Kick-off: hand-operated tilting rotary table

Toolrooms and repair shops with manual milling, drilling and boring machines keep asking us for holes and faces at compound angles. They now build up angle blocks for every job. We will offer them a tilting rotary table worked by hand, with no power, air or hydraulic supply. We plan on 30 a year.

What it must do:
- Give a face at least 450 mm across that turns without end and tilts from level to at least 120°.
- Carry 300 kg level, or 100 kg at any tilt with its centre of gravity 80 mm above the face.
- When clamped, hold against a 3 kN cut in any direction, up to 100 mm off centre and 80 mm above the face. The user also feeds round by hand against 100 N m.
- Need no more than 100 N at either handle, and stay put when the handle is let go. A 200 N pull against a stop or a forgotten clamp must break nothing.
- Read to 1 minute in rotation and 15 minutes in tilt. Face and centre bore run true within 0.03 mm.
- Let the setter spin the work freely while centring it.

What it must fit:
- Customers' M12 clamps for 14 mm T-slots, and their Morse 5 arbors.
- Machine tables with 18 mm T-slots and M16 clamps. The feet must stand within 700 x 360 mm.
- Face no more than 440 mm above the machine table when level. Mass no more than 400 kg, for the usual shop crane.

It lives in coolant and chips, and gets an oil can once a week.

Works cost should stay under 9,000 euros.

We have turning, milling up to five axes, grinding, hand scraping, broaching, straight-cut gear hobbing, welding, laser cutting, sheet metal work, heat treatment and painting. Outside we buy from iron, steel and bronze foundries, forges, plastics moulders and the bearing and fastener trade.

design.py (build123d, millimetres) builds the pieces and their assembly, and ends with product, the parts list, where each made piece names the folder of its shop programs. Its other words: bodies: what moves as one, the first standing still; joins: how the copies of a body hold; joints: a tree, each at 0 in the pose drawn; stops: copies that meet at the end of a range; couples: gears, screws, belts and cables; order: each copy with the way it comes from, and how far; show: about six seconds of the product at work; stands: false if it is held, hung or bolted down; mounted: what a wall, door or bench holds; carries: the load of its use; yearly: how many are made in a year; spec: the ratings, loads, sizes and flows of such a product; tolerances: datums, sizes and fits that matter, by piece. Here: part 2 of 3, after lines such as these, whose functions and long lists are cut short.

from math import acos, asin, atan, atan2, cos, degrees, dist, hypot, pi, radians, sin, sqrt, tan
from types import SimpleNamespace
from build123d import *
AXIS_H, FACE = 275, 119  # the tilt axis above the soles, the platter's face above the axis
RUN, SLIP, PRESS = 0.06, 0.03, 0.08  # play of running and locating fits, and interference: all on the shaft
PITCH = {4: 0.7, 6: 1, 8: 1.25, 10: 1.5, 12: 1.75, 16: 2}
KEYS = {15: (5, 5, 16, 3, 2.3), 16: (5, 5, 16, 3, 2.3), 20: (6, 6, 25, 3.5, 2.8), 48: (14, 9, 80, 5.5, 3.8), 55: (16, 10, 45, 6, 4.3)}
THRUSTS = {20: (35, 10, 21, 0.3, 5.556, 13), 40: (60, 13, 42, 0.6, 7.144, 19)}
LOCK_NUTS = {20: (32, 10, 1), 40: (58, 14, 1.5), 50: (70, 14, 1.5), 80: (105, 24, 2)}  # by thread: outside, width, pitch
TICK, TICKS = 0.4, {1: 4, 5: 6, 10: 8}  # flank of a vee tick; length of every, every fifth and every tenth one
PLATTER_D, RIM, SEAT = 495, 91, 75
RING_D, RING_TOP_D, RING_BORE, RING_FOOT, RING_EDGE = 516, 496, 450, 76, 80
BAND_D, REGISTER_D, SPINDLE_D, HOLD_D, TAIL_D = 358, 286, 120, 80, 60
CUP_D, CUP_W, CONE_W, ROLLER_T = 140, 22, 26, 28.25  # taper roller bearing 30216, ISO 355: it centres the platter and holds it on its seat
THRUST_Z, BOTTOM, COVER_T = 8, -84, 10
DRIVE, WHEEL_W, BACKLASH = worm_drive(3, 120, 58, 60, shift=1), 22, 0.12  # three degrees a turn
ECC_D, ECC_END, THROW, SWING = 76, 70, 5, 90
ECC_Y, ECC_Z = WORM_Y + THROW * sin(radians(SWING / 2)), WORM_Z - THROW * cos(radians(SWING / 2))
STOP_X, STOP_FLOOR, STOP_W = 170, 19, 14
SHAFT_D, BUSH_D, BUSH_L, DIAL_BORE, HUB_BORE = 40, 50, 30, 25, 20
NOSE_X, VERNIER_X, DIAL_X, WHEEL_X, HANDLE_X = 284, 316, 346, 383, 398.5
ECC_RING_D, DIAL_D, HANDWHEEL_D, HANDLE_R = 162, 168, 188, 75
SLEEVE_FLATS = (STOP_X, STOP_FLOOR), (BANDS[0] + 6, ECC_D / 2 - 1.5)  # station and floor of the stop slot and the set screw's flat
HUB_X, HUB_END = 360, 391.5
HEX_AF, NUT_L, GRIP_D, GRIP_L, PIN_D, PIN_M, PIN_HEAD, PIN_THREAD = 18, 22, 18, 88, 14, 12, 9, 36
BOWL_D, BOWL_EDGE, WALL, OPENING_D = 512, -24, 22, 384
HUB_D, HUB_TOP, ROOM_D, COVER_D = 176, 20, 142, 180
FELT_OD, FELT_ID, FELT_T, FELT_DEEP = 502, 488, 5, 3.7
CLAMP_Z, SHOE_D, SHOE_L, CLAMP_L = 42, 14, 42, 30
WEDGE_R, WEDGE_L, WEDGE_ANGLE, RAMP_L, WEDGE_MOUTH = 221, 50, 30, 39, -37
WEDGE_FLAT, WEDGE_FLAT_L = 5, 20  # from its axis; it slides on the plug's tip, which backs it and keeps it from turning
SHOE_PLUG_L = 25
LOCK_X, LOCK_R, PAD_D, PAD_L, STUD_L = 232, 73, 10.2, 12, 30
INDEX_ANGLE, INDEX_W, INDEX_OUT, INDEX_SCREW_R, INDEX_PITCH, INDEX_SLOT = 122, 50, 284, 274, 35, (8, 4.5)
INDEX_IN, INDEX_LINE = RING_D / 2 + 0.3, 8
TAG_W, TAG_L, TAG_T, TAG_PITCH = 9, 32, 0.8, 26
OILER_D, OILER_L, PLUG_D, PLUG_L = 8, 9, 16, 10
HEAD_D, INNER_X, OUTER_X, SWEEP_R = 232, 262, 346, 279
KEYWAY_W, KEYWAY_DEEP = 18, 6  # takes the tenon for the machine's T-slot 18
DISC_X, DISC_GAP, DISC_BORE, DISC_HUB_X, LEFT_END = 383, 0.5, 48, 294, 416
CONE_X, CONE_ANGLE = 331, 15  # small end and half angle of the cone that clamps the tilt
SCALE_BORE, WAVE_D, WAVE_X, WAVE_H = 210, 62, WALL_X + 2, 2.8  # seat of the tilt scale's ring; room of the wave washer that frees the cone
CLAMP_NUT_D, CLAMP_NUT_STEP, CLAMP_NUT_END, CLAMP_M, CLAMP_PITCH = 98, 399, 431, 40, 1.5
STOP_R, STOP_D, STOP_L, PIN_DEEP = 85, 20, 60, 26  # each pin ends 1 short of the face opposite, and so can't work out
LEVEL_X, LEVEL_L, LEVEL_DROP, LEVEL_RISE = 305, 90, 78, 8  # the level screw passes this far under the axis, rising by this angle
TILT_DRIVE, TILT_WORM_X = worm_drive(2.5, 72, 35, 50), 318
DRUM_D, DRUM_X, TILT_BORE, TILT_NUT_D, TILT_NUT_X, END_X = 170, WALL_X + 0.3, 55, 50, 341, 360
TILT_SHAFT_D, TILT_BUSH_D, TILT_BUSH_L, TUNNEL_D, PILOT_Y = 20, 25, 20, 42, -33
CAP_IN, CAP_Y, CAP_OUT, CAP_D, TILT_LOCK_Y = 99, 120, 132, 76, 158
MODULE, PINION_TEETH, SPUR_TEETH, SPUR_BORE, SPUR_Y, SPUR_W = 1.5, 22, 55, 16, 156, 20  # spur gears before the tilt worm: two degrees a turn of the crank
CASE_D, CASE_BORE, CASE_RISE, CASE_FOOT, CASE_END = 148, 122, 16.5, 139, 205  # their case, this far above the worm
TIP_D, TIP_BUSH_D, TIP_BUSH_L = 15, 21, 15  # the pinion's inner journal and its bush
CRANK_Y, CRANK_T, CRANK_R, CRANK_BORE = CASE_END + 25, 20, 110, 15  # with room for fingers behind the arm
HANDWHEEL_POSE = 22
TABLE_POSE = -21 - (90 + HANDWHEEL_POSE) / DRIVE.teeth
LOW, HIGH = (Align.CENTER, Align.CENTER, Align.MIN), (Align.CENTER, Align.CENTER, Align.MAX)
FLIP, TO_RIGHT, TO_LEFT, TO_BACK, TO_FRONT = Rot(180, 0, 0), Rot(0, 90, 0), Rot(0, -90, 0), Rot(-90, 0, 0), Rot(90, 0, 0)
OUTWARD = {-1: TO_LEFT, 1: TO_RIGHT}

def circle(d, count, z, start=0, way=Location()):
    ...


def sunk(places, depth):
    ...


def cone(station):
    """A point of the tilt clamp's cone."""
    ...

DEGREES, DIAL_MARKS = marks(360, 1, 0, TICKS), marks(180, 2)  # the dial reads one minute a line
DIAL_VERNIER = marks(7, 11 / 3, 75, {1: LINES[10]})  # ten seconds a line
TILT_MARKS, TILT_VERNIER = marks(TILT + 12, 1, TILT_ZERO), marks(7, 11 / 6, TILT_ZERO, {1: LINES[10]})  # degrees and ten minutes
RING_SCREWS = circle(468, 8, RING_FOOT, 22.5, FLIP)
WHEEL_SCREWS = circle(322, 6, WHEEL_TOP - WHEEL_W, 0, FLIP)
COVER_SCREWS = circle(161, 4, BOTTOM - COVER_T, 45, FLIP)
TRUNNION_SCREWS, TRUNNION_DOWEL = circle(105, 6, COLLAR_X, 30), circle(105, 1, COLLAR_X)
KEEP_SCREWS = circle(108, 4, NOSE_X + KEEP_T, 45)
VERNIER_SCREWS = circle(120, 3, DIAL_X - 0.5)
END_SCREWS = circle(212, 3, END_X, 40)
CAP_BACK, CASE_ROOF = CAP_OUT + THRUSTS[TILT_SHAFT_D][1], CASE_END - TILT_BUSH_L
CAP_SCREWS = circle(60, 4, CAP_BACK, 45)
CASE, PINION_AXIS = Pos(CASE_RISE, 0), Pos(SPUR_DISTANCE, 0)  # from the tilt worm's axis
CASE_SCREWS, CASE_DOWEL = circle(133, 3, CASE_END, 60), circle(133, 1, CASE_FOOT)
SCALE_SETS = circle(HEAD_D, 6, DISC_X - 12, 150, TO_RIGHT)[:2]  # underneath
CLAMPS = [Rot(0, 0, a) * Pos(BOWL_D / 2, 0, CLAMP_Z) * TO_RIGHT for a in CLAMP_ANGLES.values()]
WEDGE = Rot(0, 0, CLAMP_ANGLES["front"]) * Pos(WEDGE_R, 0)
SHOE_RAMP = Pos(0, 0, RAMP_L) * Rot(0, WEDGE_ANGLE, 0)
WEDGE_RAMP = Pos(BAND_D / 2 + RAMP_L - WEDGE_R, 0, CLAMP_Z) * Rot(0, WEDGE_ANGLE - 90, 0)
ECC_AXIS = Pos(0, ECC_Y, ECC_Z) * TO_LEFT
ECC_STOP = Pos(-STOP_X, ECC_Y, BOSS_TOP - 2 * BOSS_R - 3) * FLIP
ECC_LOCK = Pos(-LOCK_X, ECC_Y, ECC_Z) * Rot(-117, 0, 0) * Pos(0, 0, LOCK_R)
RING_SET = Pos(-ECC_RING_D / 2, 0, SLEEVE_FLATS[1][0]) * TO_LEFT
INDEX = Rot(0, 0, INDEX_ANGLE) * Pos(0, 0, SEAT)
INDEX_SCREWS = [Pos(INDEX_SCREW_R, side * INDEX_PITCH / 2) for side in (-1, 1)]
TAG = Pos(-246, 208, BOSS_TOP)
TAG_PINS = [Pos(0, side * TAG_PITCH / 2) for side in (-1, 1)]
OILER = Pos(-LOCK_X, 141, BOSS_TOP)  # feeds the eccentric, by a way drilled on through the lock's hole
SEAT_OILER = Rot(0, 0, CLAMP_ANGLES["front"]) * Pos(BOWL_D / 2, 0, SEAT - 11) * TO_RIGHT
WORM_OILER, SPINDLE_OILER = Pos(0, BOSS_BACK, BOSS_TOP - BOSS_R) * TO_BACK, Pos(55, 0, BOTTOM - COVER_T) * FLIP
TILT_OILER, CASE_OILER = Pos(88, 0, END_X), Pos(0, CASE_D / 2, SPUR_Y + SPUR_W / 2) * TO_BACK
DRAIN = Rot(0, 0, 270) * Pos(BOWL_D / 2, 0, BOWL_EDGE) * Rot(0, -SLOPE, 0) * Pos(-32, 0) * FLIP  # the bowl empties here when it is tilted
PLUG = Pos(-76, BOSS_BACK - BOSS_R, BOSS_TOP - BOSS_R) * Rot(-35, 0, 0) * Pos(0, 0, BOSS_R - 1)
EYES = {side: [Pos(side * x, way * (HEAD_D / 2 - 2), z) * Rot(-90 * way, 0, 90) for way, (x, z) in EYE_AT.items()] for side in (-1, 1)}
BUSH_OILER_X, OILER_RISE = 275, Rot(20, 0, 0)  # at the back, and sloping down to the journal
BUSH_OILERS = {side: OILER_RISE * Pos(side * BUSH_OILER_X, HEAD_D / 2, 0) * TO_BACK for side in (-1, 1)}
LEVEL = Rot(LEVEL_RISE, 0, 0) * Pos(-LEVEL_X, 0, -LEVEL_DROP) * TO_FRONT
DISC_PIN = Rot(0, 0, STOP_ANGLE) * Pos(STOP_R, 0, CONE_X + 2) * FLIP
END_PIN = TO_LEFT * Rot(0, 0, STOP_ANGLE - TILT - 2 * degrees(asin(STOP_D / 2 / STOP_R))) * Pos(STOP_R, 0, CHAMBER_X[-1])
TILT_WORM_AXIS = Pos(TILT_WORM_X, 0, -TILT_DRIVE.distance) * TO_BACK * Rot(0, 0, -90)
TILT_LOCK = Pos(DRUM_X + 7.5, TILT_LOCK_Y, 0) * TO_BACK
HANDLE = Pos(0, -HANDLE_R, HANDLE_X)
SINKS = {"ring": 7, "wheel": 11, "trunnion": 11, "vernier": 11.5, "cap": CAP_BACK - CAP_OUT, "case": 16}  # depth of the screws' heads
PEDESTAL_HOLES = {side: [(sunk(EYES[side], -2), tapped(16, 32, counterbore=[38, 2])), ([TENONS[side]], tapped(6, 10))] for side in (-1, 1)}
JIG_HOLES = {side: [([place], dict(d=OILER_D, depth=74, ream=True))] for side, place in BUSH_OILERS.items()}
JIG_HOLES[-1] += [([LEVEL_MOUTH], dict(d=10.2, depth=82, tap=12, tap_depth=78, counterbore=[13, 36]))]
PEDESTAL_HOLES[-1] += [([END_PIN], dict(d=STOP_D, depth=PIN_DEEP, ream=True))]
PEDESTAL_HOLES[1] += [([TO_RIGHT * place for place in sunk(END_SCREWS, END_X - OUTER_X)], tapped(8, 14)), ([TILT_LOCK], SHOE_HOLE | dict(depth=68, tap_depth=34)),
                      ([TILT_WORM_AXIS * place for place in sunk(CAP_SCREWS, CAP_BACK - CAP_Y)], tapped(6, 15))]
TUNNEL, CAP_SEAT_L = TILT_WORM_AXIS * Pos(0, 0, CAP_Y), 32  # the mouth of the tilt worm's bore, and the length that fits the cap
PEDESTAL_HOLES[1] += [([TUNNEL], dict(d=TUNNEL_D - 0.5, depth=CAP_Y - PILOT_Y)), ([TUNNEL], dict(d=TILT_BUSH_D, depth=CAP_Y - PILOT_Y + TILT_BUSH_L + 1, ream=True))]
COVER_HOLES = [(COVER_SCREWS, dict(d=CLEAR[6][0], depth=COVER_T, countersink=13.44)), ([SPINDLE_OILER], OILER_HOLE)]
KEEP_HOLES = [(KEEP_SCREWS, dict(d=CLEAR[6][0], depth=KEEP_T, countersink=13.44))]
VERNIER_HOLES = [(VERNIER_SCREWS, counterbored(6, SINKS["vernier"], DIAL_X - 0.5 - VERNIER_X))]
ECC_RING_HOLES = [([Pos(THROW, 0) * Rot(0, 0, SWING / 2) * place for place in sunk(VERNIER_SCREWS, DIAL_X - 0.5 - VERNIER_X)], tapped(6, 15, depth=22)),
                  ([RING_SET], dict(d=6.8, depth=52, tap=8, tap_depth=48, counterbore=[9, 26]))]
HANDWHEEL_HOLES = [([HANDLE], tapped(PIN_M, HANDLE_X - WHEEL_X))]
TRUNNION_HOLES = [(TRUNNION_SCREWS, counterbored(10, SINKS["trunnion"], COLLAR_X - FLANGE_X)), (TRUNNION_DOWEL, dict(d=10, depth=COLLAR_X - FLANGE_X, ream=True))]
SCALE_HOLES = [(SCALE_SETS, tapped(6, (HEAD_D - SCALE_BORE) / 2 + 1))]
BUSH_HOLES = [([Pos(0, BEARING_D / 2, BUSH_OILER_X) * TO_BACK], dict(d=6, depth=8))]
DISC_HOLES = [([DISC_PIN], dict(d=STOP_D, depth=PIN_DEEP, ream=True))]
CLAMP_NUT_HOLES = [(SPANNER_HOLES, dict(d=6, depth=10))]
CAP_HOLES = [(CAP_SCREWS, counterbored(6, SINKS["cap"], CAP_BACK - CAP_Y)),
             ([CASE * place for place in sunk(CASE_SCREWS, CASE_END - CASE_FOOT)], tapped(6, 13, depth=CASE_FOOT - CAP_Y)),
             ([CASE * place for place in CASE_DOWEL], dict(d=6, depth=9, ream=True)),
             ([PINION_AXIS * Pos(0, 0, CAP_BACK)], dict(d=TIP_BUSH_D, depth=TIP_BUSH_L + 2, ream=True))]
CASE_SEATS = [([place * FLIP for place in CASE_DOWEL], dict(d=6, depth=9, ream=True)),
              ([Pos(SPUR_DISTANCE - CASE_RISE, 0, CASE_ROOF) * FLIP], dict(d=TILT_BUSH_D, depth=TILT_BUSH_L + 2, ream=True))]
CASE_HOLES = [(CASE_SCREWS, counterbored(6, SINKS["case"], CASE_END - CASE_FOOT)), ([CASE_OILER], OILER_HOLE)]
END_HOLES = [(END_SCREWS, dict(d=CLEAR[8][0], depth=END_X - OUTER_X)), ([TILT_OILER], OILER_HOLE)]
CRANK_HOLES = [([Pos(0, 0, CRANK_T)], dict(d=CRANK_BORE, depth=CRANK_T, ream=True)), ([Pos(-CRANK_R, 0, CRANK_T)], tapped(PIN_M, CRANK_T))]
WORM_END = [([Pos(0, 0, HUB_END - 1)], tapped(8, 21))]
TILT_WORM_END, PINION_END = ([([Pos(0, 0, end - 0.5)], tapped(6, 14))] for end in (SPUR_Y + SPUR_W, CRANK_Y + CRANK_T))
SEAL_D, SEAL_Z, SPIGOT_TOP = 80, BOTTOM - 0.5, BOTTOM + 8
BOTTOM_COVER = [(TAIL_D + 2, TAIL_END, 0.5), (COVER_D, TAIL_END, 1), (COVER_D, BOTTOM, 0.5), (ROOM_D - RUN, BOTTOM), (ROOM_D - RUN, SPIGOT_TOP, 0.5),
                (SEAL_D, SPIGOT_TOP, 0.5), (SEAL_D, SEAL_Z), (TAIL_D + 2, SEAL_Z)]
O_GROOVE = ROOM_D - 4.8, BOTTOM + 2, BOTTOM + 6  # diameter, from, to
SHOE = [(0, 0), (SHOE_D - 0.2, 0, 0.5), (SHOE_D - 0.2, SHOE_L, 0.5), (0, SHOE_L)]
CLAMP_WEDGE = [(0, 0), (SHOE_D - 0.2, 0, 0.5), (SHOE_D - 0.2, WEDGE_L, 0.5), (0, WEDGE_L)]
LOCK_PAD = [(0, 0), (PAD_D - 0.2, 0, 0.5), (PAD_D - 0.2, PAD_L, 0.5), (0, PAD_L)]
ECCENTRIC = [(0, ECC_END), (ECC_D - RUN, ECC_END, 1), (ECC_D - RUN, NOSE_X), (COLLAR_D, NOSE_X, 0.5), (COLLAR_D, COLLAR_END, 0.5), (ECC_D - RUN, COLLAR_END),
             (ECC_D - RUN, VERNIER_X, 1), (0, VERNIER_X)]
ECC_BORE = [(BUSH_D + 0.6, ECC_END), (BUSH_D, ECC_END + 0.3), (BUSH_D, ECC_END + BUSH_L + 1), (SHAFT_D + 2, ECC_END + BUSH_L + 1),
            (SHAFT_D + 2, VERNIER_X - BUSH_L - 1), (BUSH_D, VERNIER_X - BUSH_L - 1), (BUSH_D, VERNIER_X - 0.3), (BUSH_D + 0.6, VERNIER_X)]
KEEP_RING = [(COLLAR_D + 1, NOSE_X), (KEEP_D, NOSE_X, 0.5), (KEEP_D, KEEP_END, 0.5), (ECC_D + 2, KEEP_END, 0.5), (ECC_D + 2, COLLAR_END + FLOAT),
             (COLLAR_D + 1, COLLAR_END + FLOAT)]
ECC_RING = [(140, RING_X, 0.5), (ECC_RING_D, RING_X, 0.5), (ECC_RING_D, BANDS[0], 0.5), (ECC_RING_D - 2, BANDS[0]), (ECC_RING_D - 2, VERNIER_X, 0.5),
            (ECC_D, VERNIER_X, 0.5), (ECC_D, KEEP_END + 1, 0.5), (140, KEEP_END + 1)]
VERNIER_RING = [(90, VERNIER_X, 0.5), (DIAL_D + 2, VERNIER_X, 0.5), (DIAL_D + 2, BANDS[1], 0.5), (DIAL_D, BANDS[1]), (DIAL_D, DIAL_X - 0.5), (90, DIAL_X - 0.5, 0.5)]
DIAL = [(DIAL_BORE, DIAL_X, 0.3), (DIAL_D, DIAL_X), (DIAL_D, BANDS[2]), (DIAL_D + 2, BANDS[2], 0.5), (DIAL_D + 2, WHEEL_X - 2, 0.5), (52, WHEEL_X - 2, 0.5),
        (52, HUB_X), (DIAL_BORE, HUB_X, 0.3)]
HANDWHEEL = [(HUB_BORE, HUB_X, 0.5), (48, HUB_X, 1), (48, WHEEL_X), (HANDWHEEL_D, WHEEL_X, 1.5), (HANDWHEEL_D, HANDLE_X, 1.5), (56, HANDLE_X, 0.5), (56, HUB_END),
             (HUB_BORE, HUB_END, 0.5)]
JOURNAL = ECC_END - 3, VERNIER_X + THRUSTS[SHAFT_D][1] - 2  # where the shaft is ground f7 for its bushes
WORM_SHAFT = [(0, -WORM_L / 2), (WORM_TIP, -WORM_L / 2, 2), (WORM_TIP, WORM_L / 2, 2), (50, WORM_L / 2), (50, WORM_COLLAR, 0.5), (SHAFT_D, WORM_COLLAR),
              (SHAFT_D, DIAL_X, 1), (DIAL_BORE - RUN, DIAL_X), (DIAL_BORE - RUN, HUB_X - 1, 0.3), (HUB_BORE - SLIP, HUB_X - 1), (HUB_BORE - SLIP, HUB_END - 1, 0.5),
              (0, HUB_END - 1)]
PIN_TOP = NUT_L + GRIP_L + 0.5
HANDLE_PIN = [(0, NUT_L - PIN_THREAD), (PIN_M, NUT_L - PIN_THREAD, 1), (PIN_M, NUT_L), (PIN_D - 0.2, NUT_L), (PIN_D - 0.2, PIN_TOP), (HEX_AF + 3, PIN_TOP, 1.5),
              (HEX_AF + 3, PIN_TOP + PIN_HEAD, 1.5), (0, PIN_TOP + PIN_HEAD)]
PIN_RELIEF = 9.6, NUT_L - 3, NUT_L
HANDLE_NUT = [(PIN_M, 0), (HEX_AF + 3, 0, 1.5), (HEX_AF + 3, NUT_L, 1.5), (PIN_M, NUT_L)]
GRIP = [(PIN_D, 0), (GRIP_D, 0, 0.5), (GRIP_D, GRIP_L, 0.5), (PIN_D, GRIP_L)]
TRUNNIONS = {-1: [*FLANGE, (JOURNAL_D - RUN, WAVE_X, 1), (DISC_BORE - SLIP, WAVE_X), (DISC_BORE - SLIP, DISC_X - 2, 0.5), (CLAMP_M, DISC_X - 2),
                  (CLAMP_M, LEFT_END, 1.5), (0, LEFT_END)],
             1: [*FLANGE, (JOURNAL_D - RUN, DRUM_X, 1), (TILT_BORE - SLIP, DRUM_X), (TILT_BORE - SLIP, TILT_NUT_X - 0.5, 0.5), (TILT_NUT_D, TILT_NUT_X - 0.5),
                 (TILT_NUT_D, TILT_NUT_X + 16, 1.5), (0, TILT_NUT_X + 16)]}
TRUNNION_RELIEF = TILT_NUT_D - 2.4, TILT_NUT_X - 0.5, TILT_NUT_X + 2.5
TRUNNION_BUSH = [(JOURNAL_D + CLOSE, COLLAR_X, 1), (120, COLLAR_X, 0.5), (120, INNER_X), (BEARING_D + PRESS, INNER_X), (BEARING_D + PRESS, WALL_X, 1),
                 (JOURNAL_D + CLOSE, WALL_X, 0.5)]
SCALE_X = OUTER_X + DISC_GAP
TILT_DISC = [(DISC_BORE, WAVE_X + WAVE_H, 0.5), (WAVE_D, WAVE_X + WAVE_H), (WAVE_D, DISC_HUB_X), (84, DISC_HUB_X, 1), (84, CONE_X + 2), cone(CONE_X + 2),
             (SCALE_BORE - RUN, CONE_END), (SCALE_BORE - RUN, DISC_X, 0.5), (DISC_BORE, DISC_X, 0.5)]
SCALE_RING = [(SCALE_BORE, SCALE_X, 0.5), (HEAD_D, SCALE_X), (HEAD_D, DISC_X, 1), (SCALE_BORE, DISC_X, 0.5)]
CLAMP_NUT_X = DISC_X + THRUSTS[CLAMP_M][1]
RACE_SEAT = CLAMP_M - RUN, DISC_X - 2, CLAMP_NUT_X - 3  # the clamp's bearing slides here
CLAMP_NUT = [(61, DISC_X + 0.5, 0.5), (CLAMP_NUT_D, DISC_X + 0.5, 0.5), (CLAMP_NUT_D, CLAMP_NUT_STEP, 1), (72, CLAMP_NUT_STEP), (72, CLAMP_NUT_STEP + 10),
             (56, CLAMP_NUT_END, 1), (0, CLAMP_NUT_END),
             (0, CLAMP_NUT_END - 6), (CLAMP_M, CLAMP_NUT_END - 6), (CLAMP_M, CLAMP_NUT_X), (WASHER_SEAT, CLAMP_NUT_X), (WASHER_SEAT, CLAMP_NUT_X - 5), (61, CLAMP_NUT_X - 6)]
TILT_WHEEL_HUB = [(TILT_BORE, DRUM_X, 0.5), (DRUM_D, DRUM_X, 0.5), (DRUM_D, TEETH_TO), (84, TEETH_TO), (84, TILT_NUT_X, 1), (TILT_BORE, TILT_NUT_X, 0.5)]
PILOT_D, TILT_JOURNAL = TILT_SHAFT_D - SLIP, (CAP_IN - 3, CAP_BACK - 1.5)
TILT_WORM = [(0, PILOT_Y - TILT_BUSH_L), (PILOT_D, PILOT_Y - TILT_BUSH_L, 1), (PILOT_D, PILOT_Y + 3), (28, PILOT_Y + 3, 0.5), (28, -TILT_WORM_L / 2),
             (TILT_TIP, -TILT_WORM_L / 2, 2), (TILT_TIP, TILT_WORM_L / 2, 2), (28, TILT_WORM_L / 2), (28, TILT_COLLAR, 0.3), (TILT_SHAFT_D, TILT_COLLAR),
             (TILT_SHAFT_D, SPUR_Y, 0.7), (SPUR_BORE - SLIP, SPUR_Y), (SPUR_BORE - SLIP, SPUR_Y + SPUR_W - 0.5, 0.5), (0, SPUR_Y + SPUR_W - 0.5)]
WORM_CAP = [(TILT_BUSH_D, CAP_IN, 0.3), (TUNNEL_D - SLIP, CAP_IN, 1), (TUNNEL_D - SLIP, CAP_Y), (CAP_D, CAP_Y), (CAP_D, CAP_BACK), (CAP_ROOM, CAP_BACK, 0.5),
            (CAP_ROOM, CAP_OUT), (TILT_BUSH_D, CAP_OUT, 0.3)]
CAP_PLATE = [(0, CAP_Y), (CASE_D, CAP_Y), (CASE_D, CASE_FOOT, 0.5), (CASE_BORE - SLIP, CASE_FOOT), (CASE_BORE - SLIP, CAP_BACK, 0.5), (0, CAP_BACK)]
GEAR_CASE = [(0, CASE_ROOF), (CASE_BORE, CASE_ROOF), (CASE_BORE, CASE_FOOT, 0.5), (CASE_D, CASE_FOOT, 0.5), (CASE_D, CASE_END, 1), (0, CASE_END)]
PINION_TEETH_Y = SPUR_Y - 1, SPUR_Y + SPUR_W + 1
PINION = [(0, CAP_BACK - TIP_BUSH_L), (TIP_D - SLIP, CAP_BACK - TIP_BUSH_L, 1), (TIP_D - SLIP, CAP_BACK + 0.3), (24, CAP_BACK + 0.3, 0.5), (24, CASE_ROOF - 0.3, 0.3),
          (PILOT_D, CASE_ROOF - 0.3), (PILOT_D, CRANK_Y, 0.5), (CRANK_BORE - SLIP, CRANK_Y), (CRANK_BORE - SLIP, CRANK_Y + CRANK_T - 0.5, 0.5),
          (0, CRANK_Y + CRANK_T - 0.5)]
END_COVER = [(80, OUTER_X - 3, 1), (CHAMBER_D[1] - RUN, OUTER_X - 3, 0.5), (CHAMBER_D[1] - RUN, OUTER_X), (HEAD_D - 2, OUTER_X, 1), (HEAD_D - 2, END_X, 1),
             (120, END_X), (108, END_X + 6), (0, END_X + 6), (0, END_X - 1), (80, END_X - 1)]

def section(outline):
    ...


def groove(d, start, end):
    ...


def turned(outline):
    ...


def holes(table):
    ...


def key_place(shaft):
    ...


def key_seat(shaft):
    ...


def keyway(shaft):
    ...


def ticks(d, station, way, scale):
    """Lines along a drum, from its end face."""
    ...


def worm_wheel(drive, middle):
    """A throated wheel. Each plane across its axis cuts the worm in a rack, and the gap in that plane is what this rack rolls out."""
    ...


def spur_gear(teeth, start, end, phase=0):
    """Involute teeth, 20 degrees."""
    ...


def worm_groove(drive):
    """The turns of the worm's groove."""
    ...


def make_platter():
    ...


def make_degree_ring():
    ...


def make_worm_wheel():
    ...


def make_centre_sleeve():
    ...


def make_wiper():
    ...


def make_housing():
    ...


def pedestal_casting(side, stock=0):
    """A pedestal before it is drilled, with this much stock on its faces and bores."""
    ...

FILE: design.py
def make_pedestal(side):
    with BuildPart() as pedestal:
        add(pedestal_casting(side))
        with Locations((0, 0, -AXIS_H)):
            Box(2 * OUTER_X, KEYWAY_W, 2 * KEYWAY_DEEP, mode=Mode.SUBTRACT)
        add(holes(PEDESTAL_HOLES[side] + JIG_HOLES[side]), mode=Mode.SUBTRACT)
        if side < 0:
            add(TO_LEFT * turned([(0, CONE_X), cone(CONE_X), cone(OUTER_X), (0, OUTER_X)]), mode=Mode.SUBTRACT)
            add(TO_LEFT * ticks(HEAD_D, OUTER_X, -1, TILT_VERNIER), mode=Mode.SUBTRACT)
        else:
            with Locations(TUNNEL):
                Cylinder(TUNNEL_D / 2, CAP_SEAT_L, align=HIGH, mode=Mode.SUBTRACT)
    return pedestal.part


def make_bottom_cover():
    with BuildPart() as cover:
        revolve(section(BOTTOM_COVER), Axis.Z)
        revolve(groove(*O_GROOVE), Axis.Z, mode=Mode.SUBTRACT)
        add(holes(COVER_HOLES), mode=Mode.SUBTRACT)
    return cover.part


def make_clamp_shoe():
    return turned(SHOE)


def make_front_shoe():
    with BuildPart() as shoe:
        revolve(section(SHOE), Axis.Z)
        split(bisect_by=Plane(SHOE_RAMP), keep=Keep.BOTTOM)
    return shoe.part


def make_clamp_wedge():
    with BuildPart() as wedge:
        revolve(section(CLAMP_WEDGE), Axis.Z)
        with Locations((WEDGE_FLAT, 0, WEDGE_L)):
            Box(SHOE_D, SHOE_D, WEDGE_FLAT_L, align=(Align.MIN, Align.CENTER, Align.MAX), mode=Mode.SUBTRACT)
        split(bisect_by=Plane(WEDGE_RAMP), keep=Keep.BOTTOM)
    return wedge.part


def make_lock_pad():
    return turned(LOCK_PAD)


def make_eccentric_sleeve():
    with BuildPart() as sleeve:
        revolve(section(ECCENTRIC), Axis.Z)
        with Locations((THROW, 0)):
            add(turned([(0, ECC_END), *ECC_BORE, (0, VERNIER_X)]), mode=Mode.SUBTRACT)
        for station, floor in SLEEVE_FLATS:
            with Locations((-floor, 0, station)):
                Box(ECC_D, ECC_D, STOP_W, align=(Align.MAX, Align.CENTER, Align.CENTER), mode=Mode.SUBTRACT)
    return sleeve.part


def make_keep_ring():  # its face is ground until the collar just turns
    with BuildPart() as ring:
        revolve(section(KEEP_RING), Axis.Z)
        add(holes(KEEP_HOLES), mode=Mode.SUBTRACT)
    return ring.part


def make_eccentric_ring():
    with BuildPart() as ring:
        revolve(section(ECC_RING), Axis.Z)
        add(holes(ECC_RING_HOLES), mode=Mode.SUBTRACT)
    return ring.part


def make_vernier_ring():
    with BuildPart() as ring:
        revolve(section(VERNIER_RING), Axis.Z)
        add(holes(VERNIER_HOLES), mode=Mode.SUBTRACT)
        add(ticks(DIAL_D, DIAL_X - 0.5, -1, DIAL_VERNIER), mode=Mode.SUBTRACT)
    return ring.part


def make_dial():
    with BuildPart() as dial:
        revolve(section(DIAL), Axis.Z)
        add(ticks(DIAL_D, DIAL_X, 1, DIAL_MARKS), mode=Mode.SUBTRACT)
    return dial.part


def make_handwheel():
    with BuildPart() as wheel:
        revolve(section(HANDWHEEL), Axis.Z)
        add(keyway(HUB_BORE), mode=Mode.SUBTRACT)
        add(holes(HANDWHEEL_HOLES), mode=Mode.SUBTRACT)
    return wheel.part


def make_worm_shaft():  # both worms are chased on their centres, nitrided and polished, not thread-ground
    with BuildPart() as shaft:
        revolve(section(WORM_SHAFT), Axis.Z)
        revolve(groove(SHAFT_D - SLIP, *JOURNAL), Axis.Z, mode=Mode.SUBTRACT)
        for turn in worm_groove(DRIVE):
            add(turn, mode=Mode.SUBTRACT)
        add(key_seat(HUB_BORE), mode=Mode.SUBTRACT)
        add(holes(WORM_END), mode=Mode.SUBTRACT)
    return shaft.part


def hexagon(flats, start, end):
    with BuildPart() as bar:
        with BuildSketch(Plane.XY.offset(start)):
            RegularPolygon(flats / 2, 6, major_radius=False)
        extrude(amount=end - start)
    return bar.part


def make_handle_pin():
    with BuildPart() as pin:
        revolve(section(HANDLE_PIN), Axis.Z)
        revolve(groove(*PIN_RELIEF), Axis.Z, mode=Mode.SUBTRACT)
        add(hexagon(HEX_AF, NUT_L - PIN_THREAD, PIN_TOP + PIN_HEAD), mode=Mode.INTERSECT)
    return pin.part


def make_handle_nut():
    with BuildPart() as nut:
        revolve(section(HANDLE_NUT), Axis.Z)
        add(hexagon(HEX_AF, 0, NUT_L), mode=Mode.INTERSECT)
    return nut.part


def make_grip():
    return turned(GRIP)


def make_trunnion(side):
    with BuildPart() as trunnion:
        revolve(section(TRUNNIONS[side]), Axis.Z)
        revolve(groove(*(TRUNNION_RELIEF if side > 0 else RACE_SEAT)), Axis.Z, mode=Mode.SUBTRACT)
        add(key_seat(TILT_BORE if side > 0 else DISC_BORE), mode=Mode.SUBTRACT)
        add(holes(TRUNNION_HOLES), mode=Mode.SUBTRACT)
    return trunnion.part


def make_trunnion_bush():
    with BuildPart() as bush:
        revolve(section(TRUNNION_BUSH), Axis.Z)
        add(holes(BUSH_HOLES), mode=Mode.SUBTRACT)
    return bush.part


def make_tilt_disc():
    with BuildPart() as disc:
        revolve(section(TILT_DISC), Axis.Z)
        add(keyway(DISC_BORE), mode=Mode.SUBTRACT)
        add(holes(DISC_HOLES), mode=Mode.SUBTRACT)
    return disc.part


def make_scale_ring():  # set to zero on the disc with the platter level
    with BuildPart() as ring:
        revolve(section(SCALE_RING), Axis.Z)
        add(holes(SCALE_HOLES), mode=Mode.SUBTRACT)
        add(ticks(HEAD_D, SCALE_X, 1, TILT_MARKS), mode=Mode.SUBTRACT)
    return ring.part


def make_clamp_nut():
    with BuildPart() as nut:
        revolve(section(CLAMP_NUT), Axis.Z)
        add(holes(CLAMP_NUT_HOLES), mode=Mode.SUBTRACT)
    return nut.part


def make_tilt_wheel():
    with BuildPart() as wheel:
        add(worm_wheel(TILT_DRIVE, TILT_WORM_X))
        Cylinder(TILT_BORE, END_X, align=LOW, mode=Mode.SUBTRACT)
        revolve(section(TILT_WHEEL_HUB), Axis.Z)
        add(keyway(TILT_BORE), mode=Mode.SUBTRACT)
    return wheel.part


def make_tilt_worm():
    with BuildPart() as shaft:
        revolve(section(TILT_WORM), Axis.Z)
        revolve(groove(PILOT_D, *TILT_JOURNAL), Axis.Z, mode=Mode.SUBTRACT)
        for turn in worm_groove(TILT_DRIVE):
            add(turn, mode=Mode.SUBTRACT)
        add(key_seat(SPUR_BORE), mode=Mode.SUBTRACT)
        add(holes(TILT_WORM_END), mode=Mode.SUBTRACT)
    return shaft.part


def make_worm_cap():
    with BuildPart() as cap:
        add(CASE * turned(CAP_PLATE))
        Cylinder(CAP_D / 2, CAP_BACK, align=LOW, mode=Mode.SUBTRACT)
        revolve(section(WORM_CAP), Axis.Z)
        add(holes(CAP_HOLES), mode=Mode.SUBTRACT)
    return cap.part


def make_gear_case():
    with BuildPart() as case:
        revolve(section(GEAR_CASE), Axis.Z)
        add(holes(CASE_SEATS + CASE_HOLES), mode=Mode.SUBTRACT)
    return case.part


def make_spur_wheel():
    with BuildPart() as wheel:
        add(spur_gear(SPUR_TEETH, SPUR_Y, SPUR_Y + SPUR_W))
        Cylinder(SPUR_BORE / 2, CASE_END, align=LOW, mode=Mode.SUBTRACT)
        add(keyway(SPUR_BORE), mode=Mode.SUBTRACT)
    return wheel.part


def make_pinion():
    with BuildPart() as pinion:
        revolve(section(PINION), Axis.Z)
        add(spur_gear(PINION_TEETH, *PINION_TEETH_Y, phase=0.5))
        add(key_seat(CRANK_BORE), mode=Mode.SUBTRACT)
        add(holes(PINION_END), mode=Mode.SUBTRACT)
    return pinion.part


def make_end_cover():
    with BuildPart() as cover:
        revolve(section(END_COVER), Axis.Z)
        add(holes(END_HOLES), mode=Mode.SUBTRACT)
    return cover.part


def make_tilt_crank():
    with BuildPart() as crank:
        with BuildSketch():
            Circle(19)
            with Locations((-CRANK_R, 0)):
                Circle(15)
            with Locations((-CRANK_R / 2, 0)):
                Rectangle(CRANK_R, 20)
        extrude(amount=CRANK_T)
        fillet(crank.edges().filter_by(Axis.Z).filter_by_position(Axis.X, -CRANK_R, 0), 20)
        add(keyway(CRANK_BORE), mode=Mode.SUBTRACT)
        add(holes(CRANK_HOLES), mode=Mode.SUBTRACT)
    return crank.part


def make_index_plate():
    with BuildPart() as plate:
        with BuildSketch():
            Rectangle(INDEX_OUT, INDEX_W, align=(Align.MIN, Align.CENTER))
            Circle(INDEX_IN, mode=Mode.SUBTRACT)
            with Locations(*INDEX_SCREWS):
                SlotOverall(*INDEX_SLOT, rotation=90, mode=Mode.SUBTRACT)
        extrude(amount=RING_EDGE - SEAT)
        with Locations(Pos(INDEX_IN, 0, RING_EDGE - SEAT) * Rot(45, 0, 0)):  # the zero line
            Box(2 * INDEX_LINE, TICK, TICK, mode=Mode.SUBTRACT)
    return plate.part


def make_tag():
    with BuildPart() as tag:
        with BuildSketch():
            Rectangle(TAG_W, TAG_L)
            with Locations(*TAG_PINS):
                Circle(1.15, mode=Mode.SUBTRACT)
        extrude(amount=TAG_T)
    return tag.part


# Bought parts
def make_cap_screw(size, length):  # ISO 4762
    head, socket = {6: (10, 5), 8: (13, 6), 10: (16, 8)}[size]
    with BuildPart() as screw:
        revolve(section([(0, -length), (size, -length, 0.6), (size, 0), (head, 0), (head, size, size / 10), (0, size)]), Axis.Z)
        add(hexagon(socket, size / 2, size), mode=Mode.SUBTRACT)
    return screw.part


def make_set_screw(size, length):  # ISO 4026
    with BuildPart() as screw:
        revolve(section([(0, -length), (size, -length, 0.6), (size, 0), (0, 0)]), Axis.Z)
        add(hexagon(size / 2, -0.4 * size, 0), mode=Mode.SUBTRACT)
    return screw.part


def make_cover_screw():  # ISO 10642 M6x20
    with BuildPart() as screw:
        revolve(section([(0, -20), (6, -20, 0.6), (6, -3.72), (13.44, 0), (0, 0)]), Axis.Z)
        add(hexagon(4, -2.6, 0), mode=Mode.SUBTRACT)
    return screw.part


def make_index_screw():  # ISO 7045 M4x12
    with BuildPart() as screw:
        Cylinder(4, 3.1, align=LOW)
        fillet(screw.edges().sort_by(Axis.Z)[-1], 1.7)
        Cylinder(2, 12, align=HIGH)
        with Locations(*circle(0, 4, 3.1)):
            Box(2.2, 1, 3.5, align=(Align.MIN, Align.CENTER, Align.CENTER), mode=Mode.SUBTRACT)
    return screw.part


def make_thumb_screw():  # DIN 653 M8x20, its knurl left out
    return turned([(0, -20), (8, -20, 0.6), (8, 0), (30, 0, 0.7), (30, 6, 0.7), (0, 6)])


def make_ring(bore, outside, height, edge=0):
    return turned([(d, z, edge) if edge else (d, z) for d, z in ((bore, 0), (outside, 0), (outside, height), (bore, height))])


def make_bush(bore, outside, length):  # ISO 2795, with its press fit outside; it takes a shaft f7
    return make_ring(bore, outside + 0.04, length, 0.6)


def make_stop_nut():  # ISO 4035 M12
    with BuildPart() as nut:
        add(make_ring(12, 21, 6, 0.6))
        add(hexagon(18, 0, 6), mode=Mode.INTERSECT)
    return nut.part


def thrust_washer(bore, inside, outside):
    size, height, _, corner, ball, _ = THRUSTS[bore]
    with BuildPart() as washer:
        add(make_ring(inside, outside, (height - 0.55 * ball) / 2))
        fillet(washer.edges().filter_by(GeomType.CIRCLE).group_by(Axis.Z)[0], corner)
        with Locations((0, 0, height / 2 + 0.02 * ball - 0.02)):
            Torus((bore + size) / 4, 0.52 * ball, mode=Mode.SUBTRACT)
    return washer.part


def make_thrust_bearing(bore):
    """Housing washer, balls in their cage, shaft washer."""
    outside, height, inside, _, ball, count = THRUSTS[bore]
    track = (bore + outside) / 4
    with BuildPart() as balls:
        Cylinder(track + 0.58 * ball, 0.35 * ball)
        Cylinder(track - 0.58 * ball, height, mode=Mode.SUBTRACT)
        with PolarLocations(track, count):
            Sphere(ball / 2)
    return thrust_washer(bore, inside, outside), Pos(0, 0, height / 2) * balls.part, Pos(0, 0, height) * FLIP * thrust_washer(bore, bore - 0.01, outside - 0.2)


def make_roller_bearing():
    """Cup, and cone with its rollers."""
    with BuildPart() as inner:
        revolve(section([(HOLD_D - 0.01, ROLLER_T - CONE_W), (95, ROLLER_T - CONE_W), (95, 5.6), (91.8, 5.6), (99.6, 23.3), (109.5, 23.3), (109.5, ROLLER_T),
                         (HOLD_D - 0.01, ROLLER_T, 2.5)]), Axis.Z)
        with Locations(*circle(110, 21, 14.5, way=Rot(0, 14.2, 0))):
            Cone(6.77, 7.33, 17.7)
    return turned([(116.5, 0), (CUP_D + 0.02, 0, 2), (CUP_D + 0.02, CUP_W), (129.1, CUP_W)]), inner.part


def make_lock_nut(size):
    outside, width, _ = LOCK_NUTS[size]
    with BuildPart() as nut:
        revolve(section([(size, 0), (outside, 0, 2.5), (outside, width), (size, width)]), Axis.Z)
        with PolarLocations(outside / 2, 3, 60):
            Box(4, 6, 3 * width, mode=Mode.SUBTRACT)
    return nut.part


def make_key(shaft):
    width, height, length = KEYS[shaft][:3]
    with BuildPart() as key:
        with BuildSketch():
            SlotOverall(length, width)
        extrude(amount=height)
        chamfer(key.edges().filter_by(Axis.Z, reverse=True), 0.3)
    return key.part


def make_eye_bolt():  # DIN 580 M16
    with BuildPart() as bolt:
        revolve(section([(0, -27), (16, -27, 1.2), (16, 0), (35, 0), (35, 5.4), (8, 12), (0, 12)]), Axis.Z)
        with Locations(Pos(0, 0, 30.5) * TO_FRONT):
            Torus(24.5, 7)
    return bolt.part


def make_lock_lever():  # lever and insert in one
    with BuildPart() as lever:
        for x, z, width, height in (0, 25, 17, 14), (32, 32, 15, 12), (60, 41, 18, 12), (92, 48.5, 19, 11):
            with BuildSketch(Plane((x, 0, z), x_dir=(0, 1, 0), z_dir=(1, 0, 0))):
                Ellipse(width / 2, height / 2)
        loft()
        revolve(section([(0, -STUD_L), (12, -STUD_L, 1.2), (12, 0), (18.5, 0, 0.5), (18.5, 9), (25, 9), (25, 36, 2), (0, 36)]), Axis.Z)
    return lever.part


def make_wave_washer():
    wave = (WAVE_H - 0.7) / 2
    with BuildPart() as washer:
        rims = [Edge.make_spline([Vector(d / 2, 0, wave * (1 - cos(radians(3 * a)))).rotate(Axis.Z, a) for a in range(0, 360, 10)], periodic=True) for d in (52.3, 61.6)]
        extrude(Face.make_surface_from_curves(*rims), amount=0.7, dir=(0, 0, 1))
    return washer.part


def make_spindle_seal():
    return turned([(78.6, 0), (SEAL_D, 0.8), (SEAL_D, 8), (74.4, 8), (74.4, 2.2), (65, 2.2), (65, 7.6), (63.6, 7.6), (TAIL_D, 5.8), (63.5, 0)])


def make_o_ring():
    with BuildPart() as ring:
        Torus(ROOM_D / 2 - 1, 1.5)
    return ring.part


def make_oiler():
    with BuildPart() as oiler:
        revolve(section([(4, -OILER_L), (OILER_D + 0.02, -OILER_L, 0.5), (OILER_D + 0.02, 0), (3, 0), (3, -2), (0, -2), (0, -5), (4, -5)]), Axis.Z)
        with Locations((0, 0, -2)):
            Sphere(1.8)
    return oiler.part


def make_tag_pin():  # ISO 8746
    return turned([(0, -6), (2, -6, 0.3), (2, 0), (3.5, 0), (2.6, 0.8), (0, 1.2)])


def make_dowel(d, length):  # ISO 8734, m6
    return turned([(0, 0), (0.9 * d, 0), (d + 0.02, d / 6), (d + 0.02, length, d / 20), (0, length)])


# Axes in the product
CENTRE = Pos(0, 0, AXIS_H)
TABLE, LEFT, RIGHT = CENTRE * Rot(0, 0, TABLE_POSE), CENTRE * TO_LEFT, CENTRE * TO_RIGHT
SLEEVE = CENTRE * ECC_AXIS * Rot(0, 0, -SWING / 2)
VERNIER = SLEEVE * Pos(THROW, 0) * Rot(0, 0, SWING / 2)
WORM = VERNIER * Rot(0, 0, HANDWHEEL_POSE)
TILTER = CENTRE * TILT_WORM_AXIS
CRANK, GEARS = TILTER * PINION_AXIS, TILTER * CASE
OILERS = [*[CENTRE * place for place in (OILER, *BUSH_OILERS.values(), SEAT_OILER, WORM_OILER, SPINDLE_OILER)], RIGHT * TILT_OILER, GEARS * CASE_OILER]
TILT_BUSHES = Pos(0, 0, PILOT_Y), Pos(0, 0, CAP_OUT), PINION_AXIS * Pos(0, 0, CASE_END)
SHAFT_ENDS = CRANK * Pos(0, 0, CRANK_Y + CRANK_T), TILTER * Pos(0, 0, SPUR_Y + SPUR_W)
HANDLES = WORM * HANDLE, CRANK * Pos(-CRANK_R, 0, CRANK_Y + CRANK_T)
SHOES = [CENTRE * place for place in (*sunk(CLAMPS, (BOWL_D - BAND_D) / 2), TILT_LOCK * Pos(0, 0, DRUM_D / 2 - TILT_LOCK_Y))]
CLAMP_TIPS = [CENTRE * WEDGE * FLIP, *sunk(SHOES[1:], -SHOE_L)]
PAD = CENTRE * ECC_LOCK * Pos(0, 0, (ECC_D - RUN) / 2 - LOCK_R)
STOP_TIP = STOP_FLOOR / cos(radians(SWING / 2)) + 5.4  # from the sleeve's axis
LEVEL_TIP = sqrt(STOP_R ** 2 - LEVEL_DROP ** 2) + STOP_D / 2
BEARINGS = {"Worm": (SHAFT_D, [WORM * Pos(0, 0, ECC_END) * FLIP, WORM * Pos(0, 0, VERNIER_X)]), "Clamp": (CLAMP_M, [LEFT * Pos(0, 0, CLAMP_NUT_X) * FLIP]),
            "Tilt worm": (TILT_SHAFT_D, [TILTER * Pos(0, 0, CAP_IN) * FLIP, TILTER * Pos(0, 0, CAP_OUT)])}
SPINDLE_BEARING = TABLE * Pos(0, 0, THRUST_Z) * FLIP


def copies(frame, places, piece):
    return [frame * place * piece for place in places]


if __name__ == "__main__":
    thrust = {name: [copies(Location(), places, part) for part in make_thrust_bearing(bore)] for name, (bore, places) in BEARINGS.items()}
    cup, rollers = make_roller_bearing()
    assembly = Compound(children=[
        CENTRE * make_pedestal(-1),  # Left pedestal-1
        CENTRE * make_pedestal(1),  # Right pedestal-1
        *copies(CENTRE * OILER_RISE, [TO_LEFT, TO_RIGHT], make_trunnion_bush()),  # Trunnion bush
        *copies(CENTRE, EYES[-1] + EYES[1], make_eye_bolt()),  # Eye bolt

        *copies(Location(), OILERS, make_oiler()),  # Oiler
        *copies(CENTRE, sunk([TO_LEFT * DISC_PIN, END_PIN], PIN_DEEP), make_dowel(STOP_D, STOP_L)),  # Stop pin
        CENTRE * LEVEL * Pos(0, 0, LEVEL_TIP + LEVEL_L) * make_set_screw(12, LEVEL_L),  # Level screw with thread lock-1
        RIGHT * make_end_cover(),  # End cover-1
        *copies(RIGHT, END_SCREWS, make_cap_screw(8, 25)),  # End cover screw
        TILTER * make_tilt_worm(),  # Tilt worm-1
        TILTER * make_worm_cap(),  # Worm cap-1
        *copies(TILTER, sunk(CAP_SCREWS, SINKS["cap"]), make_cap_screw(6, 25)),  # Worm cap screw
        *copies(TILTER, sunk(TILT_BUSHES, TILT_BUSH_L), make_bush(TILT_SHAFT_D, TILT_BUSH_D, TILT_BUSH_L)),  # Tilt worm bush
        *thrust["Tilt worm"][0],  # Tilt worm bearing seat
        *thrust["Tilt worm"][1],  # Tilt worm bearing balls
        *thrust["Tilt worm"][2],  # Tilt worm bearing race
        TILTER * Pos(0, 0, CAP_BACK) * make_lock_nut(TILT_SHAFT_D),  # Tilt worm nut-1
        TILTER * key_place(SPUR_BORE) * make_key(SPUR_BORE),  # Spur wheel key-1
        TILTER * make_spur_wheel(),  # Spur wheel-1
        CRANK * Pos(0, 0, CAP_BACK - TIP_BUSH_L) * make_bush(TIP_D, TIP_BUSH_D, TIP_BUSH_L),  # Pinion bush-1
        CRANK * make_pinion(),  # Pinion-1
        GEARS * make_gear_case(),  # Gear case-1
        *copies(GEARS, sunk(CASE_DOWEL, 8), make_dowel(6, 16)),  # Gear case dowel
        *copies(GEARS, sunk(CASE_SCREWS, SINKS["case"]), make_cap_screw(6, 60)),  # Gear case screw
        CRANK * key_place(CRANK_BORE) * make_key(CRANK_BORE),  # Crank key-1
        CRANK * Pos(0, 0, CRANK_Y) * make_tilt_crank(),  # Tilt crank-1
        *copies(Location(), SHAFT_ENDS, make_ring(6.4, 25, 1.5)),  # Crank washer
        *copies(Location(), sunk(SHAFT_ENDS, -1.5), make_cap_screw(6, 12)),  # Crank screw with thread lock
        CENTRE * make_housing(),  # Housing-1
        LEFT * make_trunnion(-1),  # Left trunnion-1
        RIGHT * make_trunnion(1),  # Right trunnion-1
        *copies(CENTRE, [way * place for way in OUTWARD.values() for place in sunk(TRUNNION_SCREWS, SINKS["trunnion"])], make_cap_screw(10, 30)),  # Trunnion screw
        *copies(CENTRE, [way * place for way in OUTWARD.values() for place in sunk(TRUNNION_DOWEL, 41)], make_dowel(10, 40)),  # Trunnion dowel
        LEFT * Pos(0, 0, WAVE_X) * make_wave_washer(),  # Cone spring-1
        LEFT * key_place(DISC_BORE) * make_key(DISC_BORE),  # Disc key-1
        LEFT * make_tilt_disc(),  # Tilt disc-1
        LEFT * make_scale_ring(),  # Scale ring-1
        *copies(LEFT, sunk(SCALE_SETS, (HEAD_D - SCALE_BORE + RUN) / 2 - 10), make_set_screw(6, 10)),  # Scale ring screw
        *thrust["Clamp"][0],  # Clamp bearing seat
        *thrust["Clamp"][1],  # Clamp bearing balls
        *thrust["Clamp"][2],  # Clamp bearing race
        LEFT * make_clamp_nut(),  # Clamp nut-1
        RIGHT * key_place(TILT_BORE) * make_key(TILT_BORE),  # Tilt wheel key-1
        RIGHT * make_tilt_wheel(),  # Tilt wheel-1
        RIGHT * Pos(0, 0, TILT_NUT_X) * make_lock_nut(TILT_NUT_D),  # Tilt wheel nut-1
        SHOES[0] * make_front_shoe(),  # Front shoe-1
        CENTRE * WEDGE * make_clamp_wedge(),  # Clamp wedge-1
        CENTRE * WEDGE * Pos(WEDGE_FLAT + SHOE_PLUG_L, 0, CLAMP_Z) * TO_RIGHT * make_set_screw(16, SHOE_PLUG_L),  # Shoe plug with thread lock-1
        *copies(Location(), SHOES[1:], make_clamp_shoe()),  # Clamp shoe
        *copies(Location(), sunk(CLAMP_TIPS, -CLAMP_L), make_set_screw(16, CLAMP_L)),  # Clamp screw
        CENTRE * Pos(0, 0, SEAT - FELT_DEEP) * make_wiper(),  # Wiper-1
        TABLE * make_platter(),  # Platter-1
        TABLE * make_centre_sleeve(),  # Centre sleeve-1
        TABLE * make_degree_ring(),  # Degree ring-1
        *copies(TABLE, sunk(RING_SCREWS, SINKS["ring"]), make_cap_screw(6, 16)),  # Degree ring screw
        TABLE * make_worm_wheel(),  # Worm wheel-1
        *copies(TABLE, sunk(WHEEL_SCREWS, SINKS["wheel"]), make_cap_screw(10, 30)),  # Worm wheel screw
        SPINDLE_BEARING * cup,  # Spindle bearing cup-1
        SPINDLE_BEARING * rollers,  # Spindle bearing cone-1
        SPINDLE_BEARING * Pos(0, 0, ROLLER_T) * make_lock_nut(HOLD_D),  # Spindle nut-1
        CENTRE * make_bottom_cover(),  # Bottom cover-1
        CENTRE * Pos(0, 0, SEAL_Z) * make_spindle_seal(),  # Spindle seal-1
        CENTRE * Pos(0, 0, sum(O_GROOVE[1:]) / 2) * make_o_ring(),  # Cover O-ring-1
        *copies(CENTRE, COVER_SCREWS, make_cover_screw()),  # Bottom cover screw
        SLEEVE * make_eccentric_sleeve(),  # Eccentric sleeve-1
        CENTRE * ECC_AXIS * make_keep_ring(),  # Keep ring-1
        *copies(CENTRE * ECC_AXIS, KEEP_SCREWS, make_cover_screw()),  # Keep ring screw
        *copies(VERNIER, [Pos(0, 0, ECC_END), Pos(0, 0, VERNIER_X - BUSH_L)], make_bush(SHAFT_D, BUSH_D, BUSH_L)),  # Worm bush
        WORM * make_worm_shaft(),  # Worm shaft-1
        *thrust["Worm"][0],  # Worm bearing seat
        *thrust["Worm"][1],  # Worm bearing balls
        *thrust["Worm"][2],  # Worm bearing race
        WORM * Pos(0, 0, VERNIER_X + THRUSTS[SHAFT_D][1]) * make_lock_nut(SHAFT_D),  # Worm nut-1
        Pos(-STOP_X, ECC_Y, AXIS_H + ECC_Z - STOP_TIP - 50) * FLIP * make_set_screw(12, 50),  # Mesh stop screw-1
        CENTRE * ECC_STOP * make_stop_nut(),  # Mesh stop nut-1
        PAD * make_lock_pad(),  # Lock pad-1
        PAD * Pos(0, 0, PAD_L + STUD_L) * Rot(0, 0, 10) * make_lock_lever(),  # Lock lever-1
        SLEEVE * make_eccentric_ring(),  # Eccentric ring-1
        SLEEVE * RING_SET * Pos(0, 0, 20 + SLEEVE_FLATS[1][1] - ECC_RING_D / 2) * make_set_screw(8, 20),  # Ring set screw-1
        VERNIER * make_vernier_ring(),  # Vernier ring-1
        *copies(VERNIER, sunk(VERNIER_SCREWS, SINKS["vernier"]), make_cap_screw(6, 30)),  # Vernier ring screw
        WORM * make_dial(),  # Dial-1
        WORM * key_place(HUB_BORE) * make_key(HUB_BORE),  # Handwheel key-1
        WORM * make_handwheel(),  # Handwheel-1
        WORM * Pos(0, 0, HUB_END) * make_thumb_screw(),  # Dial lock screw-1
        *copies(Location(), HANDLES, make_handle_nut()),  # Handle nut
        *copies(Location(), HANDLES, make_handle_pin()),  # Handle pin
        *copies(Location(), sunk(HANDLES, -NUT_L - 0.25), make_grip()),  # Grip
        CENTRE * INDEX * make_index_plate(),  # Index plate-1
        *copies(CENTRE * INDEX, sunk(INDEX_SCREWS, SEAT - RING_EDGE), make_ring(5.3, 15, 1)),  # Index washer
        *copies(CENTRE * INDEX, sunk(INDEX_SCREWS, SEAT - RING_EDGE - 1), make_index_screw()),  # Index screw
        CENTRE * TAG * make_tag(),  # Tag-1
        *copies(CENTRE * TAG, sunk(TAG_PINS, -TAG_T), make_tag_pin()),  # Tag pin
        CENTRE * PLUG * Pos(0, 0, -1) * make_set_screw(PLUG_D, PLUG_L),  # Filler plug-1
        CENTRE * DRAIN * Pos(0, 0, -1) * make_set_screw(PLUG_D, PLUG_L),  # Drain plug-1
    ])


def names(piece, *numbers):
    return [f"{piece}-{n}" for n in numbers or [1]]


def each(*pieces):
    return [f"{piece}-1" for piece in pieces]


def many(piece, count):
    return names(piece, *range(1, count + 1))


def threads(table):
    return [{"male": False, "d": size["tap"], "pitch": size.get("pitch", PITCH[size["tap"]]), "from": place.position,
             "to": (place * Pos(0, 0, -size["tap_depth"])).position}
            for places, size in table if "tap" in size for place in places]


def thread(d, pitch, start, end, male=True):
    return [{"male": male, "d": d, "pitch": pitch, "from": [0, 0, start], "to": [0, 0, end]}]


def way(place):
    return Plane(place).z_dir


def put(copies, place, travel, **more):
    """An assembly step along the z axis of a place."""
    return {"put": [copies] if isinstance(copies, str) else copies, "from": way(place), "travel": travel, **more}


def group(name, first, *steps):
    return {"group": name, "steps": [{"put": [first]}, *steps]}


def joint(name, kind, on, moves, place, **more):
    return {"name": name, "type": kind, "on": on, "moves": moves, "at": place.position, "axis": way(place), **more}


def clamp(name, on, moves, place, pitch, length):
    return joint(name, "screw", on, moves, place, pitch=pitch, range=[0, 360 * length / pitch], comes_out=True)


def bearing(name, number, bore):
    title = f"thrust ball bearing {number}, {bore} x {THRUSTS[bore][0]} x {THRUSTS[bore][1]}"
    return {f"{name} bearing {half}": {"bought": title, "material": "bearing steel 100Cr6", "finish": "ground steel"} for half in ("seat", "balls", "race")}


def unit(name, number=1):
    return [f"{name} bearing {part}-{number}" for part in ("seat", "balls", "race")]


def lock_nut(size, screws="radial"):
    outside, width, pitch = LOCK_NUTS[size]
    return {"bought": f"precision lock nut M{size} x {pitch}, {outside} x {width}, {screws} screws", "material": "alloy steel 42CrMo4", "finish": "blackened steel",
            "threads": thread(size, pitch, 0, width, False)}


def key(shaft):
    return {"bought": "parallel key DIN6885 A {} x {} x {}, steel C45".format(*KEYS[shaft]), "material": "steel C45", "finish": "bright steel"}


def fits(datum, *features, bores=()):
    """A drawing's close sizes: (diameter, station, band) on the piece's own axis, and bores H7 elsewhere as (diameter, place, zone)."""
    return {"general": "ISO 2768-mK", "datums": [datum], "features": [{"at": [0, 0, z], "d": d, "size": band} for d, z, band in features]
            + [{"at": place.position, "d": d, "size": "H7", "position": zone} for d, place, zone in bores]}


def bought(name, material="mild steel", finish="zinc steel", **more):
    return {"bought": name, "material": material, "finish": finish, **more}


PAINT, IRON, STEEL, BRONZE = "#77765c paint", "cast iron GJL-300", "steel C45", "bronze CuSn12"
MADE = {"Left pedestal": (IRON, PAINT), "Right pedestal": (IRON, PAINT), "Housing": (IRON, PAINT), "End cover": (IRON, PAINT), "Platter": (IRON, "ground steel"),
        "Centre sleeve": ("case-hardening steel 20MnCr5", "ground steel"), "Worm shaft": ("alloy steel 42CrMo4", "ground steel"),
        "Tilt worm": ("alloy steel 42CrMo4", "ground steel"), "Pinion": ("alloy steel 42CrMo4", "bright steel"), "Gear case": (IRON, PAINT),
        **dict.fromkeys(["Worm wheel", "Trunnion bush"], (BRONZE, "bronze")),
        **dict.fromkeys(["Tilt wheel", "Clamp shoe"], ("bronze CuAl10", "bronze")), "Lock pad": ("brass C360", "brass"),
        **dict.fromkeys(["Degree ring", "Eccentric sleeve", "Eccentric ring", "Vernier ring", "Dial", "Handwheel", "Left trunnion", "Right trunnion", "Tilt disc",
                         "Clamp nut", "Index plate", "Scale ring", "Keep ring", "Spur wheel"], (STEEL, "bright steel")),
        **dict.fromkeys(["Bottom cover", "Worm cap", "Handle pin", "Handle nut"], (STEEL, "blackened steel")),
        "Tilt crank": ("structural steel S355", "blackened steel"),
        "Grip": ("acetal (POM)", "#c9b66b plastic"), "Tag": ("aluminium 5052-H32", "black paint"), "Wiper": ("felt", "grey felt"),
        "Front shoe": ("bronze CuAl10", "bronze"), "Clamp wedge": ("alloy steel 42CrMo4", "bright steel")}
